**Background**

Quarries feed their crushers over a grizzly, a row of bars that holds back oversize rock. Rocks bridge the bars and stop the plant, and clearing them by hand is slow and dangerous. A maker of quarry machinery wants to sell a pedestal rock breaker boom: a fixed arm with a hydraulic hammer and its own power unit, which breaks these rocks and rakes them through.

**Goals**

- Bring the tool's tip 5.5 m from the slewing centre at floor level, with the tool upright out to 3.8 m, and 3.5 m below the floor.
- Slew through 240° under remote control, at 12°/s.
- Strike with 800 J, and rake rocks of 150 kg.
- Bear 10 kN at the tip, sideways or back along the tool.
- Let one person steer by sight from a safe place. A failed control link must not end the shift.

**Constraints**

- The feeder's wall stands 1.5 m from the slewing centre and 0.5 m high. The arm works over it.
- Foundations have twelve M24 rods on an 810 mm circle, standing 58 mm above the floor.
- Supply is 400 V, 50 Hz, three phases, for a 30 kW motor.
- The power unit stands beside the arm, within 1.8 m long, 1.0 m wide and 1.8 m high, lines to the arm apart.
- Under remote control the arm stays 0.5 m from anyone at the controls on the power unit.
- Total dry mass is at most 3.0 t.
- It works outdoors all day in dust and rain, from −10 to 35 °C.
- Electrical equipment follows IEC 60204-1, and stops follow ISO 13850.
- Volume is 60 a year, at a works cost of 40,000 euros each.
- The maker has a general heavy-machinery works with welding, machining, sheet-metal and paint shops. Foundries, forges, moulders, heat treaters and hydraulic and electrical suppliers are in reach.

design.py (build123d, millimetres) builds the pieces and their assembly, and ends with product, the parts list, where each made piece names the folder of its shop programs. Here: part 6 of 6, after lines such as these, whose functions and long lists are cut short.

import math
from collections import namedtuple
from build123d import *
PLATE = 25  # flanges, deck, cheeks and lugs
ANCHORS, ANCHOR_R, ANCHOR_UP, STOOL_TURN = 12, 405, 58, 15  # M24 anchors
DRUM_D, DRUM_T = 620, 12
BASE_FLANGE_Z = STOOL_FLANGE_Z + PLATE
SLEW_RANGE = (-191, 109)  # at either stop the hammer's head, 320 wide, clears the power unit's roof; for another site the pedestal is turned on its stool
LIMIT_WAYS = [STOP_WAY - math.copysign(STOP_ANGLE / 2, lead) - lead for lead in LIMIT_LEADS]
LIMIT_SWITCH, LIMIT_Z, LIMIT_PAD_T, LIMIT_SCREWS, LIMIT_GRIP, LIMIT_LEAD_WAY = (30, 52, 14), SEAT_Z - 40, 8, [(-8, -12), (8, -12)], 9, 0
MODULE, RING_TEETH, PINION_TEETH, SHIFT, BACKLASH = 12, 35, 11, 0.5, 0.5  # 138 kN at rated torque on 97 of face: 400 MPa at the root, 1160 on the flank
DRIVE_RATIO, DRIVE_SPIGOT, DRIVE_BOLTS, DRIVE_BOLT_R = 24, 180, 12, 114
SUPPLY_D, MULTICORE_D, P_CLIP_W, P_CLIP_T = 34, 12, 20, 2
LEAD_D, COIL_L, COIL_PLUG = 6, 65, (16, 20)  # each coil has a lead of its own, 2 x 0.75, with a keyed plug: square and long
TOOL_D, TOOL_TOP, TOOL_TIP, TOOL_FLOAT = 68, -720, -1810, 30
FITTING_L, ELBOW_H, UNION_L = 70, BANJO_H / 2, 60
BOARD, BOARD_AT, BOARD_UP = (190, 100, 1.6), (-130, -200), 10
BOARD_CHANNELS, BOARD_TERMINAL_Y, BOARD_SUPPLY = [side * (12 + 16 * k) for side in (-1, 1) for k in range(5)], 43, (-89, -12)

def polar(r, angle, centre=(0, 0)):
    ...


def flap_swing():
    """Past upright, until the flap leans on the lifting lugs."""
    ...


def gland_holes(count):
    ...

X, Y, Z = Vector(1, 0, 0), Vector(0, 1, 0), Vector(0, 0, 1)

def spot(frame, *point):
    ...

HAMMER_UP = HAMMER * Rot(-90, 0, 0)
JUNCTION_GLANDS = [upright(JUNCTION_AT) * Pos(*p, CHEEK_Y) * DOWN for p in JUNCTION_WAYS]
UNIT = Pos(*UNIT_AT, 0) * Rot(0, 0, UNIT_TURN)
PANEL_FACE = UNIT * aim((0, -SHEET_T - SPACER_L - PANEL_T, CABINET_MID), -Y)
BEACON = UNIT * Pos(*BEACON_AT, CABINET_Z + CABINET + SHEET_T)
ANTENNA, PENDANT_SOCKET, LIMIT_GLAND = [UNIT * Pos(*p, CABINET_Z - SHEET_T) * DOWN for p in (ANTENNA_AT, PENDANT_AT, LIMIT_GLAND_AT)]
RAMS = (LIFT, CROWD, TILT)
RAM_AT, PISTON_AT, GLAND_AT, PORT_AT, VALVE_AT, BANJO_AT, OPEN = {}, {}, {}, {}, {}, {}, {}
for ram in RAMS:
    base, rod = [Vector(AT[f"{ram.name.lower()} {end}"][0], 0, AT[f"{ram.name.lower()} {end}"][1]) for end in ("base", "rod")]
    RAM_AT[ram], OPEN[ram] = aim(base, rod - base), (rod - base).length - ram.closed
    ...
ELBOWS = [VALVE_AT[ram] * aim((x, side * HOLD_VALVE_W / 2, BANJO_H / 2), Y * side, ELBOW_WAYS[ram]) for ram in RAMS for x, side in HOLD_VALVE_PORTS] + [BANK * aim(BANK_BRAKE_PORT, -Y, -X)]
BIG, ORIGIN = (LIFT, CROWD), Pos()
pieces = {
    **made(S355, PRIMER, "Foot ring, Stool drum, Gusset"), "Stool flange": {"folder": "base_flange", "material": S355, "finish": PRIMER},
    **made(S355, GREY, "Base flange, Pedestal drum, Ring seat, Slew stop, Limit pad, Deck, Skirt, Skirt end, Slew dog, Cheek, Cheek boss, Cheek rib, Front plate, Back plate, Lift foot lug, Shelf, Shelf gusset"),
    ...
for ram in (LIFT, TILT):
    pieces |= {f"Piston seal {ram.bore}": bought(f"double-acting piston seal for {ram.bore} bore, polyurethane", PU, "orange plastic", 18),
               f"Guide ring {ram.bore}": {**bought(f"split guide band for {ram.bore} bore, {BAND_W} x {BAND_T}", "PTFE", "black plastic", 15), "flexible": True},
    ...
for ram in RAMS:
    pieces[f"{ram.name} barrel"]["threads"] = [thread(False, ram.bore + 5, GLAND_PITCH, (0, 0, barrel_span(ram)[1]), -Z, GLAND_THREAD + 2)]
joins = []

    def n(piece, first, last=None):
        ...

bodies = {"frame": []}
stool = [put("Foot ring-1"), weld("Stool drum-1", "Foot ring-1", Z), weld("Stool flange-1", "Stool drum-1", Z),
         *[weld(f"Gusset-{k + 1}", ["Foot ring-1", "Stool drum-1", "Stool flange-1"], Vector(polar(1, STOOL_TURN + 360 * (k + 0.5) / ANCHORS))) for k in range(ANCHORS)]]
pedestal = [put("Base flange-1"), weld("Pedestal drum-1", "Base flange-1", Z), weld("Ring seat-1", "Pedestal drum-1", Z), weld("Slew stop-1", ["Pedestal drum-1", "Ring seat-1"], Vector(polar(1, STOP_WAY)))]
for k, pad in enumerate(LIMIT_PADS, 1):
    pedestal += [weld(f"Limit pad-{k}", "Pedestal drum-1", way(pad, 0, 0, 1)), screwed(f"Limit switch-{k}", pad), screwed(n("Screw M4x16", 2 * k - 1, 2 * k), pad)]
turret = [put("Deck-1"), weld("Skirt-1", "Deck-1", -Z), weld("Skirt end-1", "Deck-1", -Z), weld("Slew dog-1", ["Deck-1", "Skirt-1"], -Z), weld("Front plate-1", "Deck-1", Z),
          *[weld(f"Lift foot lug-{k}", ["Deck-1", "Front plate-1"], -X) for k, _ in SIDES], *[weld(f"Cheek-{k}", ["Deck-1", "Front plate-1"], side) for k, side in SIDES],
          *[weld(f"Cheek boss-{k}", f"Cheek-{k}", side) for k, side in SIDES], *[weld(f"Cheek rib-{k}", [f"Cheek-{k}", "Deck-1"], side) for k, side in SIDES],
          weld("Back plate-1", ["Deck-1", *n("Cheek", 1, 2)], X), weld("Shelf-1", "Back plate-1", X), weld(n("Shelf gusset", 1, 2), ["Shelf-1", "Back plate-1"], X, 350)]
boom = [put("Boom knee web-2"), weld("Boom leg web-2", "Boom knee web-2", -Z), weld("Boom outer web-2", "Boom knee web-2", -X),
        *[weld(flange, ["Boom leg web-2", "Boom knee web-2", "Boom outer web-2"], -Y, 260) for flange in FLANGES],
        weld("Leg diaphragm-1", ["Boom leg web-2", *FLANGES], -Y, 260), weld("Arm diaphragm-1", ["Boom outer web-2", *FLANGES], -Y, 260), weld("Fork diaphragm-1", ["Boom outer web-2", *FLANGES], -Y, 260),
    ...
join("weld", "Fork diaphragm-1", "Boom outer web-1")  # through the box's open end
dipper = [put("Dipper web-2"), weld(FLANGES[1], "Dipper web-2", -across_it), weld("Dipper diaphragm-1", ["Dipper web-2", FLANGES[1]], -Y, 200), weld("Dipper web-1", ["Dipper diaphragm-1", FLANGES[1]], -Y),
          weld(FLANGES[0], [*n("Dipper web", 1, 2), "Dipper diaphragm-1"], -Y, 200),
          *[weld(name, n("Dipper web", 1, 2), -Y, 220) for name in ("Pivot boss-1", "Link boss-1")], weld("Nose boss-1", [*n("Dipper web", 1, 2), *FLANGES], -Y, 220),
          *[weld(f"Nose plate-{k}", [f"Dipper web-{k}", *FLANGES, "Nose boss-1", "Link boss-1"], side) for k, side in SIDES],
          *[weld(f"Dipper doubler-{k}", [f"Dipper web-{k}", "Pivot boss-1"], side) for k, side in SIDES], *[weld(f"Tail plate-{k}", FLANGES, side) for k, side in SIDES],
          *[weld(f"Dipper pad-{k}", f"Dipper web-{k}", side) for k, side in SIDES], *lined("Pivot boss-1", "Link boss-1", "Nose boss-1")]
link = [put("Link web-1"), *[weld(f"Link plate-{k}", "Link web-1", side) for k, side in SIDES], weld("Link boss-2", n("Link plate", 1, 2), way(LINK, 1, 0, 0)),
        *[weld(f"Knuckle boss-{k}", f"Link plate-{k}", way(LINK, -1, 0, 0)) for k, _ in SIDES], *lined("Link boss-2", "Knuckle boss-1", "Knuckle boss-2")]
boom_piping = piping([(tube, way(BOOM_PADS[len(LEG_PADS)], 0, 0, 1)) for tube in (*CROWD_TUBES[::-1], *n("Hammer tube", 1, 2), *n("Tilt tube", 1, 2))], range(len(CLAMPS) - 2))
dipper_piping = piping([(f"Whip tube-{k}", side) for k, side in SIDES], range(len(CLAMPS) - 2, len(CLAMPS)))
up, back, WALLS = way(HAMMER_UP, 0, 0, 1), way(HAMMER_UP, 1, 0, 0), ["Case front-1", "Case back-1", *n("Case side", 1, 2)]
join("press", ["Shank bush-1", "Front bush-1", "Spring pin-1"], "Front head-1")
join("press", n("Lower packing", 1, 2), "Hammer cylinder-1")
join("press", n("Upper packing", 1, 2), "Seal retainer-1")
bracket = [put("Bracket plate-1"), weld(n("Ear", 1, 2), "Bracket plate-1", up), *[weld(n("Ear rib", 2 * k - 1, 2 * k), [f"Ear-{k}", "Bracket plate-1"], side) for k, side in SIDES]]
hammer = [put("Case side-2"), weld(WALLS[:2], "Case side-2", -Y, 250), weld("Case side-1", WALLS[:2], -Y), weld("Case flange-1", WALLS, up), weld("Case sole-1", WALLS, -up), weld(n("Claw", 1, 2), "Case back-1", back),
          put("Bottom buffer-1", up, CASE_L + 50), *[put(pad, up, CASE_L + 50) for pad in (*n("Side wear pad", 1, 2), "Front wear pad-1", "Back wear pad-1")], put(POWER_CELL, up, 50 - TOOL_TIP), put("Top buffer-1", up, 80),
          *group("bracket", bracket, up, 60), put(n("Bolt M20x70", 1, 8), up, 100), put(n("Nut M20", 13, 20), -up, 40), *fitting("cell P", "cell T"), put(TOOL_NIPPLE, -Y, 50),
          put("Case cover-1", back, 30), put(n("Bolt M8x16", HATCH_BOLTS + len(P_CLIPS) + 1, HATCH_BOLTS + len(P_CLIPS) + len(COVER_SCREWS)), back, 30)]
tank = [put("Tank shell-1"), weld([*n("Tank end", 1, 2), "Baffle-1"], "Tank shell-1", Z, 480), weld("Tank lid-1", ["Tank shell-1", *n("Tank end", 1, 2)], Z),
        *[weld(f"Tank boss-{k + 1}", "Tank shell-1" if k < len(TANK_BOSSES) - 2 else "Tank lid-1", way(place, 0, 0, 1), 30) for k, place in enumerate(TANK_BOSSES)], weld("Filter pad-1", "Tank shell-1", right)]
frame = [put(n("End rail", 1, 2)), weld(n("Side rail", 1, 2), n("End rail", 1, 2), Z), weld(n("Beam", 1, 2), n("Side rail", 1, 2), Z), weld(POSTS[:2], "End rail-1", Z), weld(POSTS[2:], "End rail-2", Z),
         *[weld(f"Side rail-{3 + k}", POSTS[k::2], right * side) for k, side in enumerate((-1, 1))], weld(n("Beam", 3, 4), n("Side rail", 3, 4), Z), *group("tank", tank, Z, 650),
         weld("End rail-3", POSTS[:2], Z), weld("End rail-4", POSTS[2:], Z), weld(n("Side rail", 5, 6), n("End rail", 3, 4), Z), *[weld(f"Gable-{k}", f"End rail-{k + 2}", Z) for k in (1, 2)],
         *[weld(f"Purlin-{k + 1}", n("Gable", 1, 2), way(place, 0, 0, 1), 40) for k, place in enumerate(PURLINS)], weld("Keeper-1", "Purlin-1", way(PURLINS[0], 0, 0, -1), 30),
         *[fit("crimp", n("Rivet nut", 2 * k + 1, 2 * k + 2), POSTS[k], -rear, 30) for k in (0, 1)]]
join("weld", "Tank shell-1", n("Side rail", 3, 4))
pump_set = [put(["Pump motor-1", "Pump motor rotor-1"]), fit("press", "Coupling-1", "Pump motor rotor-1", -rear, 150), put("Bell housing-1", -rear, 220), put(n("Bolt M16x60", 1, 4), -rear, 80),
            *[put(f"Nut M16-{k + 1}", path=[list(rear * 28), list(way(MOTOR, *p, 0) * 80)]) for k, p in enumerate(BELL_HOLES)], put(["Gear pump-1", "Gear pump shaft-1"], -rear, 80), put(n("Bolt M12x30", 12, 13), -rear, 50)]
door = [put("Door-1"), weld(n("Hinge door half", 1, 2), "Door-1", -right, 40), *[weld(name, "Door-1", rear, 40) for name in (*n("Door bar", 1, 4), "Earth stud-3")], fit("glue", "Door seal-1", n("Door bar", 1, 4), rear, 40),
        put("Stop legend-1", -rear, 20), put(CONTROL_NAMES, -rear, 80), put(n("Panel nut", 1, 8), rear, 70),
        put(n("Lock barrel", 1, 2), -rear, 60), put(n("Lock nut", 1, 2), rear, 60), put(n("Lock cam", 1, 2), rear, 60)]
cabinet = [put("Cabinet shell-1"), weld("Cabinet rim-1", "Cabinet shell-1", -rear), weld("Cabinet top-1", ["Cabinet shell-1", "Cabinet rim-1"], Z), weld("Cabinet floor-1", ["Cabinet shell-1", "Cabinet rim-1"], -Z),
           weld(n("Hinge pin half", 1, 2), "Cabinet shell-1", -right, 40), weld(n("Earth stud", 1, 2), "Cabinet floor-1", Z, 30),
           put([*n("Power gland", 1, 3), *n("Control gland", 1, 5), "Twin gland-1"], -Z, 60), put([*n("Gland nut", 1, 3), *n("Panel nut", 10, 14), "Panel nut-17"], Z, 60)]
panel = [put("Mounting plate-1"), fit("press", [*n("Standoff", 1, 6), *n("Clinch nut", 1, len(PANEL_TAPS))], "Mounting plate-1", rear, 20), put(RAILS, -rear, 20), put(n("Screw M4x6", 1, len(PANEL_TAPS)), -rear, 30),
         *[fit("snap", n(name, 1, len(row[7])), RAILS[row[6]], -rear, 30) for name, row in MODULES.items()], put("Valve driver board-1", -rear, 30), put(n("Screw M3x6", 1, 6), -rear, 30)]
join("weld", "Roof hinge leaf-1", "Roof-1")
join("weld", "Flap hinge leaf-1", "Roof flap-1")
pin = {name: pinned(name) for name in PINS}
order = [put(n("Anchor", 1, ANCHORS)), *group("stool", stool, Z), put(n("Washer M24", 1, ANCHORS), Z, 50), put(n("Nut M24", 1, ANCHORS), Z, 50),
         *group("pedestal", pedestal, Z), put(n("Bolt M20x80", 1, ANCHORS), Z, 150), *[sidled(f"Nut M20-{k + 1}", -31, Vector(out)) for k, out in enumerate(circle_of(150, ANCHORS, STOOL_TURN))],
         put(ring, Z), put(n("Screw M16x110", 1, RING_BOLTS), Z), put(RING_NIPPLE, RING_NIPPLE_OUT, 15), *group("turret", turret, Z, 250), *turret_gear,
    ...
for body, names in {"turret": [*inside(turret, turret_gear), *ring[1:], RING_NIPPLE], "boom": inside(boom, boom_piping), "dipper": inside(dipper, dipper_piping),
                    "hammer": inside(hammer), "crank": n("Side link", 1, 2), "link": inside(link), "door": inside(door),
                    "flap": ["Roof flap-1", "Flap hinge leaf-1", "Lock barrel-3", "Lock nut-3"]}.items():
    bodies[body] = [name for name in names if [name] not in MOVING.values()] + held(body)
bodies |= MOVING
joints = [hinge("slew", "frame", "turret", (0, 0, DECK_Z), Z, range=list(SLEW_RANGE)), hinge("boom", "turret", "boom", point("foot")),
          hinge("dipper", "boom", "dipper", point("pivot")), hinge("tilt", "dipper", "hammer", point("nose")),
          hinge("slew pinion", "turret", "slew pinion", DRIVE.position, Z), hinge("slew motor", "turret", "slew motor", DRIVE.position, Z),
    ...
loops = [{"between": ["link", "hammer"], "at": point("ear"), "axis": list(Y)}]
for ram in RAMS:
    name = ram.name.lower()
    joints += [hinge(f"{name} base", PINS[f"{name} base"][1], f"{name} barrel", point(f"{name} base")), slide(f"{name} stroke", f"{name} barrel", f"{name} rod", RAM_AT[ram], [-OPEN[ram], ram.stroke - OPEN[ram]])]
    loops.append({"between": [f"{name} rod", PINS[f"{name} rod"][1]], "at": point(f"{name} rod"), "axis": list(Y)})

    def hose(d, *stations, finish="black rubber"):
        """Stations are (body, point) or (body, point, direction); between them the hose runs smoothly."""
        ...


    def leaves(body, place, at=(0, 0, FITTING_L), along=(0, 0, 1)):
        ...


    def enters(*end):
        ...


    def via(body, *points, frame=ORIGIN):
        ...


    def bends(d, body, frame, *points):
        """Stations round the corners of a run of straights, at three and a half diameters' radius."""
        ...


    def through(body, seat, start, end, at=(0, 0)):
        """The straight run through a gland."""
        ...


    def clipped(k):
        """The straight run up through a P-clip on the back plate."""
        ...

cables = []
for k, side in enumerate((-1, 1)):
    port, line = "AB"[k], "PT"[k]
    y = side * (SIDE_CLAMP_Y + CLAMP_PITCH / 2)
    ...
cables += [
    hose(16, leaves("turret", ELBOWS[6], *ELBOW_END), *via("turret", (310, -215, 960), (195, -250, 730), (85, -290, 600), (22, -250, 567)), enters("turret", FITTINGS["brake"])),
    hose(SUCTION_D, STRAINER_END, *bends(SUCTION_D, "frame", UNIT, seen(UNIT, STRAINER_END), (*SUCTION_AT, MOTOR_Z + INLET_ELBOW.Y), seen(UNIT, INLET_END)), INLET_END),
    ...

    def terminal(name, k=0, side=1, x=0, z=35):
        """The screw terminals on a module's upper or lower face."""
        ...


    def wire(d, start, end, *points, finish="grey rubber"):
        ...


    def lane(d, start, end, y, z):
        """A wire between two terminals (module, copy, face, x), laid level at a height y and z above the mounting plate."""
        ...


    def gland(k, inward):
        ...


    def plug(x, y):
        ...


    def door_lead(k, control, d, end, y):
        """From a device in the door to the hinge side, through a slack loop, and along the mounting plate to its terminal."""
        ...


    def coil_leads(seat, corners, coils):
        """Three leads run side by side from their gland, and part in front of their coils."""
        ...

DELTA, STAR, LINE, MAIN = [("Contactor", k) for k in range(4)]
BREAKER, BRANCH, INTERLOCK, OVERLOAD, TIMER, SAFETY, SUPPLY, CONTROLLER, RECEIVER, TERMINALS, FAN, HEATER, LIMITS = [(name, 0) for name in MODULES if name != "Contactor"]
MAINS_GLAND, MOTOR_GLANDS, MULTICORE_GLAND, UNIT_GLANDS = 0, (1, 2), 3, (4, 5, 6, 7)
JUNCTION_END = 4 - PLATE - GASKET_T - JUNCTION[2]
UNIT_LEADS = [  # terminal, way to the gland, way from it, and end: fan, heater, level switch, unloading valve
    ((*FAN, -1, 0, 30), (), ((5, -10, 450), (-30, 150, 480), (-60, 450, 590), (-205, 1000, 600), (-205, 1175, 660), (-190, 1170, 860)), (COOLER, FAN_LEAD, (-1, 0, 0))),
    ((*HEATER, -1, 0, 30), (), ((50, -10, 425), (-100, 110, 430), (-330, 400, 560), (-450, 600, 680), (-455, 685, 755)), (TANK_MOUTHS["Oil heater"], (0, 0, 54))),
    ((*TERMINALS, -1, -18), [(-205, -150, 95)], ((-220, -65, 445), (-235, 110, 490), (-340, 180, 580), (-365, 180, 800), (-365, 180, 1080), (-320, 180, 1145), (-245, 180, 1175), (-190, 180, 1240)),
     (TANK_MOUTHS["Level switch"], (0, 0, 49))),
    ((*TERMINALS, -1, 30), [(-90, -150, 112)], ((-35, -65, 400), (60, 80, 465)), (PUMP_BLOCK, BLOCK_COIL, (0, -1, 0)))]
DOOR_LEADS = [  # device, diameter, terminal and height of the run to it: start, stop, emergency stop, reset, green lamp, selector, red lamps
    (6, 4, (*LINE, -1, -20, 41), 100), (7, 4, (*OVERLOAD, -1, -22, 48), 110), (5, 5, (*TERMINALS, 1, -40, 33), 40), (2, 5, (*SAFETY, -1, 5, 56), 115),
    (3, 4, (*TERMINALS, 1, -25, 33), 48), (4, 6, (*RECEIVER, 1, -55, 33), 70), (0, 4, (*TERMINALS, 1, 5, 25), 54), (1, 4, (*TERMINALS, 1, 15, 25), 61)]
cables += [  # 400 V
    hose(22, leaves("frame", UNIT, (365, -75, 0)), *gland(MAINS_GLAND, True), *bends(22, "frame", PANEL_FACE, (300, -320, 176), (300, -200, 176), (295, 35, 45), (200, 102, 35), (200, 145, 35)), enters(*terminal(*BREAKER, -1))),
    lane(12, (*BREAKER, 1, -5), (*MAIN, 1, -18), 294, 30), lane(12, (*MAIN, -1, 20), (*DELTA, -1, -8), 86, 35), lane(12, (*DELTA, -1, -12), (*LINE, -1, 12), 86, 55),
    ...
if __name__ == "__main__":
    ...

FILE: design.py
    cables += [  # stop circuit, mirror contacts, start circuit, coils
        wire(6, terminal(*TERMINALS, 1, -10, 15), terminal(*SAFETY, -1, -5, 15)), lane(5, (*RECEIVER, 1, -45), (*SAFETY, -1, 5), 95, 33), lane(5, (*SAFETY, 1, 0), (*MAIN, 1, 15), 318, 42),
        *[lane(4, (*a, -1, -12), (*b, -1, 12), 114, 75) for a, b in ((MAIN, DELTA), (DELTA, STAR), (STAR, LINE))], lane(4, (*LINE, 1, 0), (*SAFETY, 1, 0), 268, 75),
        lane(4, (*SAFETY, 1, 0), (*OVERLOAD, 1, -20), 262, 60), lane(4, (*OVERLOAD, -1, 20), (*LINE, -1, -5), 114, 25), lane(4, (*LINE, 1, -15), (*TIMER, 1, 0), 268, 20),
        lane(4, (*TIMER, 1, 0), (*INTERLOCK, 1, 0), 275, 50), lane(4, (*INTERLOCK, 1, 0), (*STAR, 1, 0), 268, 66), lane(4, (*INTERLOCK, -1, 0), (*DELTA, -1, 0), 112, 22),
        lane(4, (*LINE, -1, 18), (*TERMINALS, 1, 35), 100, 17), lane(4, (*TERMINALS, -1, 40), (*FAN, 1, 12), -96, 9), lane(4, (*TERMINALS, -1, 56), (*HEATER, 1, 12), -80, 9),
        lane(6, (*TERMINALS, -1, 64), (*LIMITS, 1, 0), -72, 9), wire(4, terminal(*SAFETY, -1, -5, 72), plug(BOARD_SUPPLY[0], BOARD_SUPPLY[1] + 2.5), (-215, 50, 80), (-235, -130, 70)),
        *[door_lead(k, *lead) for k, lead in enumerate(DOOR_LEADS)]]
    cables += [  # 24 V, the controller's inputs and outputs, and the valves
        wire(6, terminal(*SUPPLY, -1, 15, 22), terminal(*TERMINALS, -1, 64, 24), (170, -115, 22), (-75, -90, 22)),
        wire(6, terminal(*SUPPLY, -1, -15), terminal(*CONTROLLER, -1, 35), (160, -100, 35)), lane(6, (*RECEIVER, 1, 30), (*CONTROLLER, 1, -30), 68, 33),
        lane(8, (*TERMINALS, 1, 50), (*CONTROLLER, 1, -5), 75, 24),  # lamps, pendant and level switch
        *[lane(4, (*CONTROLLER, 1, 7 * k - 50), (*module, -1, 5), 62 + 8 * k, 9) for k, module in enumerate((SAFETY, OVERLOAD, LINE))], wire(4, terminal(*CONTROLLER, 1, -15, 9), terminal(*DELTA, -1, 13, 9)),
        wire(3, ("frame", ANTENNA, (0, 0, -48), (0, 0, -1)), terminal(*RECEIVER, -1, 0), (-245, -200, 135), (-50, -140, 150), finish="black rubber"),
        wire(4, terminal(*TERMINALS, -1, -62), plug(BOARD_SUPPLY[0], BOARD_SUPPLY[1] - 2.5), (-240, -140, 55)),
        wire(8, ("frame", PENDANT_SOCKET, (0, 0, -48), (0, 0, -1)), terminal(*TERMINALS, -1, -35), (-250, -210, 80), (-225, -110, 75)),
        *[wire(3, terminal(*CONTROLLER, -1, 7 * k - 50), plug(x, BOARD_TERMINAL_Y), (35 + 7 * k, -95 - 4 * k, 50), (BOARD_AT[0] + x + 25, -135 - 2 * k, 70 - 2 * k), finish="blue rubber") for k, x in enumerate(sorted(BOARD_CHANNELS))],
        *[wire(4, plug(x, -BOARD_TERMINAL_Y), terminal(*TERMINALS, -1, 12 * k - 54, 16), (BOARD_AT[0] + x, -220, 45), (BOARD_AT[0] + 0.9 * x - 15, -130, 38), finish="blue rubber") for k, x in enumerate(sorted(BOARD_CHANNELS))],
        hose(MULTICORE_D, leaves(*terminal(*TERMINALS, -1, 8)), *via("frame", (-135, -150, 112), frame=PANEL_FACE), *gland(MULTICORE_GLAND, False), *via("frame", (-125, -50, 415), (-240, 200, 390), (-420, 500, 280), (-620, 850, 20), frame=UNIT),
             *via("frame", (930, -470, 7), (750, -220, 7), (700, 100, 7), (750, 430, 7), (950, 600, 7), (1170, 560, 15), (1130, 380, 48), (900, 130, 75), (740, -20, 190)),
             *via("turret", (580, -60, 340), (410, -90, 450)), *clipped(2), *via("turret", (305, -92, 630), (235, -92, 750), (162, -68, 803)), *through("turret", JUNCTION_GLANDS[0], 24, JUNCTION_END)),
        *[hose(12, leaves(*terminal(*start)), *via("frame", *inner, frame=PANEL_FACE), *gland(k, False), *via("frame", *route, frame=UNIT), enters("frame", *end)) for k, (start, inner, route, end) in zip(UNIT_GLANDS, UNIT_LEADS)],
        hose(4, leaves("frame", BEACON, (0, 0, -48), (0, 0, -1)), *via("frame", (40, 200, 160), (120, 80, 110), (135, 55, 55), frame=PANEL_FACE), enters(*terminal(*CONTROLLER, 1, 40)), finish="blue rubber")]
    cables += [*coil_leads(JUNCTION_GLANDS[1], [(110, -72, 863), (205, -72, 1005), (300, -72, 1025)], (0, 1, 2)),
               *coil_leads(JUNCTION_GLANDS[2], [(60, -68, 807), (85, -68, 900), (150, -100, 1050), (225, -55, 1070), (238, 50, 1040), (300, 75, 1030)], (6, 7, 8)),
               *coil_leads(JUNCTION_GLANDS[3], [(60, -68, 863), (75, -68, 935), (170, -68, 1030), (220, -10, 1020), (300, 15, 1015)], (3, 5, 4))]
    for k, (a, at) in enumerate(zip(LIMIT_WAYS, gland_holes(2))):  # round the foot of the drum, out between two bolts, and beside the multicore to the cabinet
        r, z, low, aside, rise = DRUM_D / 2 + LIMIT_PAD_T + LIMIT_SWITCH[2] / 2, BASE_FLANGE_Z + PLATE + (LEAD_D + 1) * (1.5 - k), LEAD_D / 2, 10 * k, spot(LIMIT_GLAND, *at, 45)
        run = [(*polar(r, a), LIMIT_Z), *[(*polar(r, b), z) for b in range(round(a), LIMIT_LEAD_WAY + 1, 10)], (*polar(420, LIMIT_LEAD_WAY + k), z), (*polar(500, LIMIT_LEAD_WAY + 2 * k), low),
               (720 + aside, -240, low), (895 + aside, -480, low), *[spot(UNIT, x + aside, y, up) for x, y, up in ((-650, 840, low), (-445, 490, 270), (-265, 190, 365), (100, -65, 365 + 2 * aside))],
               (rise.X, rise.Y, 420 + aside), rise]
        cables.append(hose(LEAD_D, ("frame", (*polar(r, a), LIMIT_Z - LIMIT_SWITCH[1] / 2), -Z), *bends(LEAD_D, "frame", ORIGIN, *run),
                           *through("frame", LIMIT_GLAND, 45, -25, at), enters(*terminal(*LIMITS, -1, 2 * at[0]))))

    product = {
        "name": "Pedestal rock breaker boom with power unit", "yearly": 60, "pieces": pieces, "bodies": bodies, "joins": joins, "joints": joints, "loops": loops,
        "stops": [{"joint": "slew", "at": end, "between": ["Slew dog-1", "Slew stop-1"]} for end in SLEW_RANGE] + [{"joint": "flap", "at": flap_swing(), "between": ["Roof flap-1", "Gable-1"]}],
        "couples": [{"follows": "slew pinion", "drive": "slew", "ratio": -RING_TEETH / PINION_TEETH, "between": ["Slew pinion-1", "Slewing ring inner-1"]},
                    {"follows": "slew motor", "drive": "slew pinion", "ratio": DRIVE_RATIO, "between": ["Slew motor shaft-1", "Slew pinion-1"], "unit": True}],
        # The cylinders drive the boom, dipper and tilt axes: rated at 180 bar, peak at the holding valves' 250, speed at a section's 60 l/min. Slew: 150 and 175 bar; hammer: 140.
        # Forces and speeds are those of pushing; pulling, a cylinder gives 69% of the force, and its spool meters 40 l/min for the same speed
        "drives": [{"joint": "slew", "by": ["Slew motor-1", "Slew motor shaft-1"], "rated": 29000, "peak": 33500, "speed": 12, "brake": True},
                   {"joint": "lift stroke", "by": ["Lift barrel-1", "Piston 100-1"], "rated": 141000, "peak": 196000, "speed": 127, "brake": True},
                   {"joint": "crowd stroke", "by": ["Crowd barrel-1", "Piston 100-2"], "rated": 141000, "peak": 196000, "speed": 127, "brake": True},
                   {"joint": "tilt stroke", "by": ["Tilt barrel-1", "Piston 80-1"], "rated": 90000, "peak": 125000, "speed": 199, "brake": True},
                   {"joint": "blow", "by": ["Hammer cylinder-1", "Hammer piston-1"], "rated": 13000, "peak": 15000, "speed": 10000}],
        "tools": [{"on": "Moil point-1", "at": list(spot(HAMMER_UP, 0, 0, TOOL_TIP)), "payload_kg": 150}],  # the hammer is the payload and is drawn; this is a rock that it rakes
        "cables": cables, "order": order, "stands": False, "mounted": ["Foot ring-1", *n("Anchor", 1, ANCHORS)], "beside": ["End rail-1"], "digs": ["Moil point-1"],
        "show": [{"move": {"lift stroke": -50, "crowd stroke": -430, "tilt stroke": 170}, "seconds": 1.5}, {"move": {"slew": 40}, "seconds": 1}, {"move": {"lift stroke": -160, "crowd stroke": -470, "tilt stroke": 215}, "seconds": 1},
                 *[{"move": {"blow": z, "valve": z * 0.25, "tool float": z * 0.4}, "seconds": 0.15} for z in (70, 0) * 4], {"move": {"slew": 15, "lift stroke": -60, "crowd stroke": -250, "tilt stroke": 225}, "seconds": 1},
                 {"move": {"slew": 0, "lift stroke": 0, "crowd stroke": 0, "tilt stroke": 0}, "seconds": 1.2}],
        "spec": {"grams": 2705000, "volts": 400, "watts": 30000, "hot": {"Oil heater-1": 80},
                 "flows": [{"of": "oil", "bar": 180, "bore": 8, "in": list(spot(ELBOWS[2 * k], FITTING_L - 5, 0, ELBOW_H)), "out": list(spot(PISTON_AT[ram], ram.bore / 2 - 6, 0, -10))} for k, ram in enumerate(RAMS)],
                 "loads": [*[{"on": "Moil point-1", "newtons": 10000, "way": list(push), "at": list(spot(HAMMER_UP, 0, 0, TOOL_TIP))} for push in (up, Y)], *[{"in": f"{ram.name} barrel-1", "bar": 180} for ram in RAMS]]},
    }
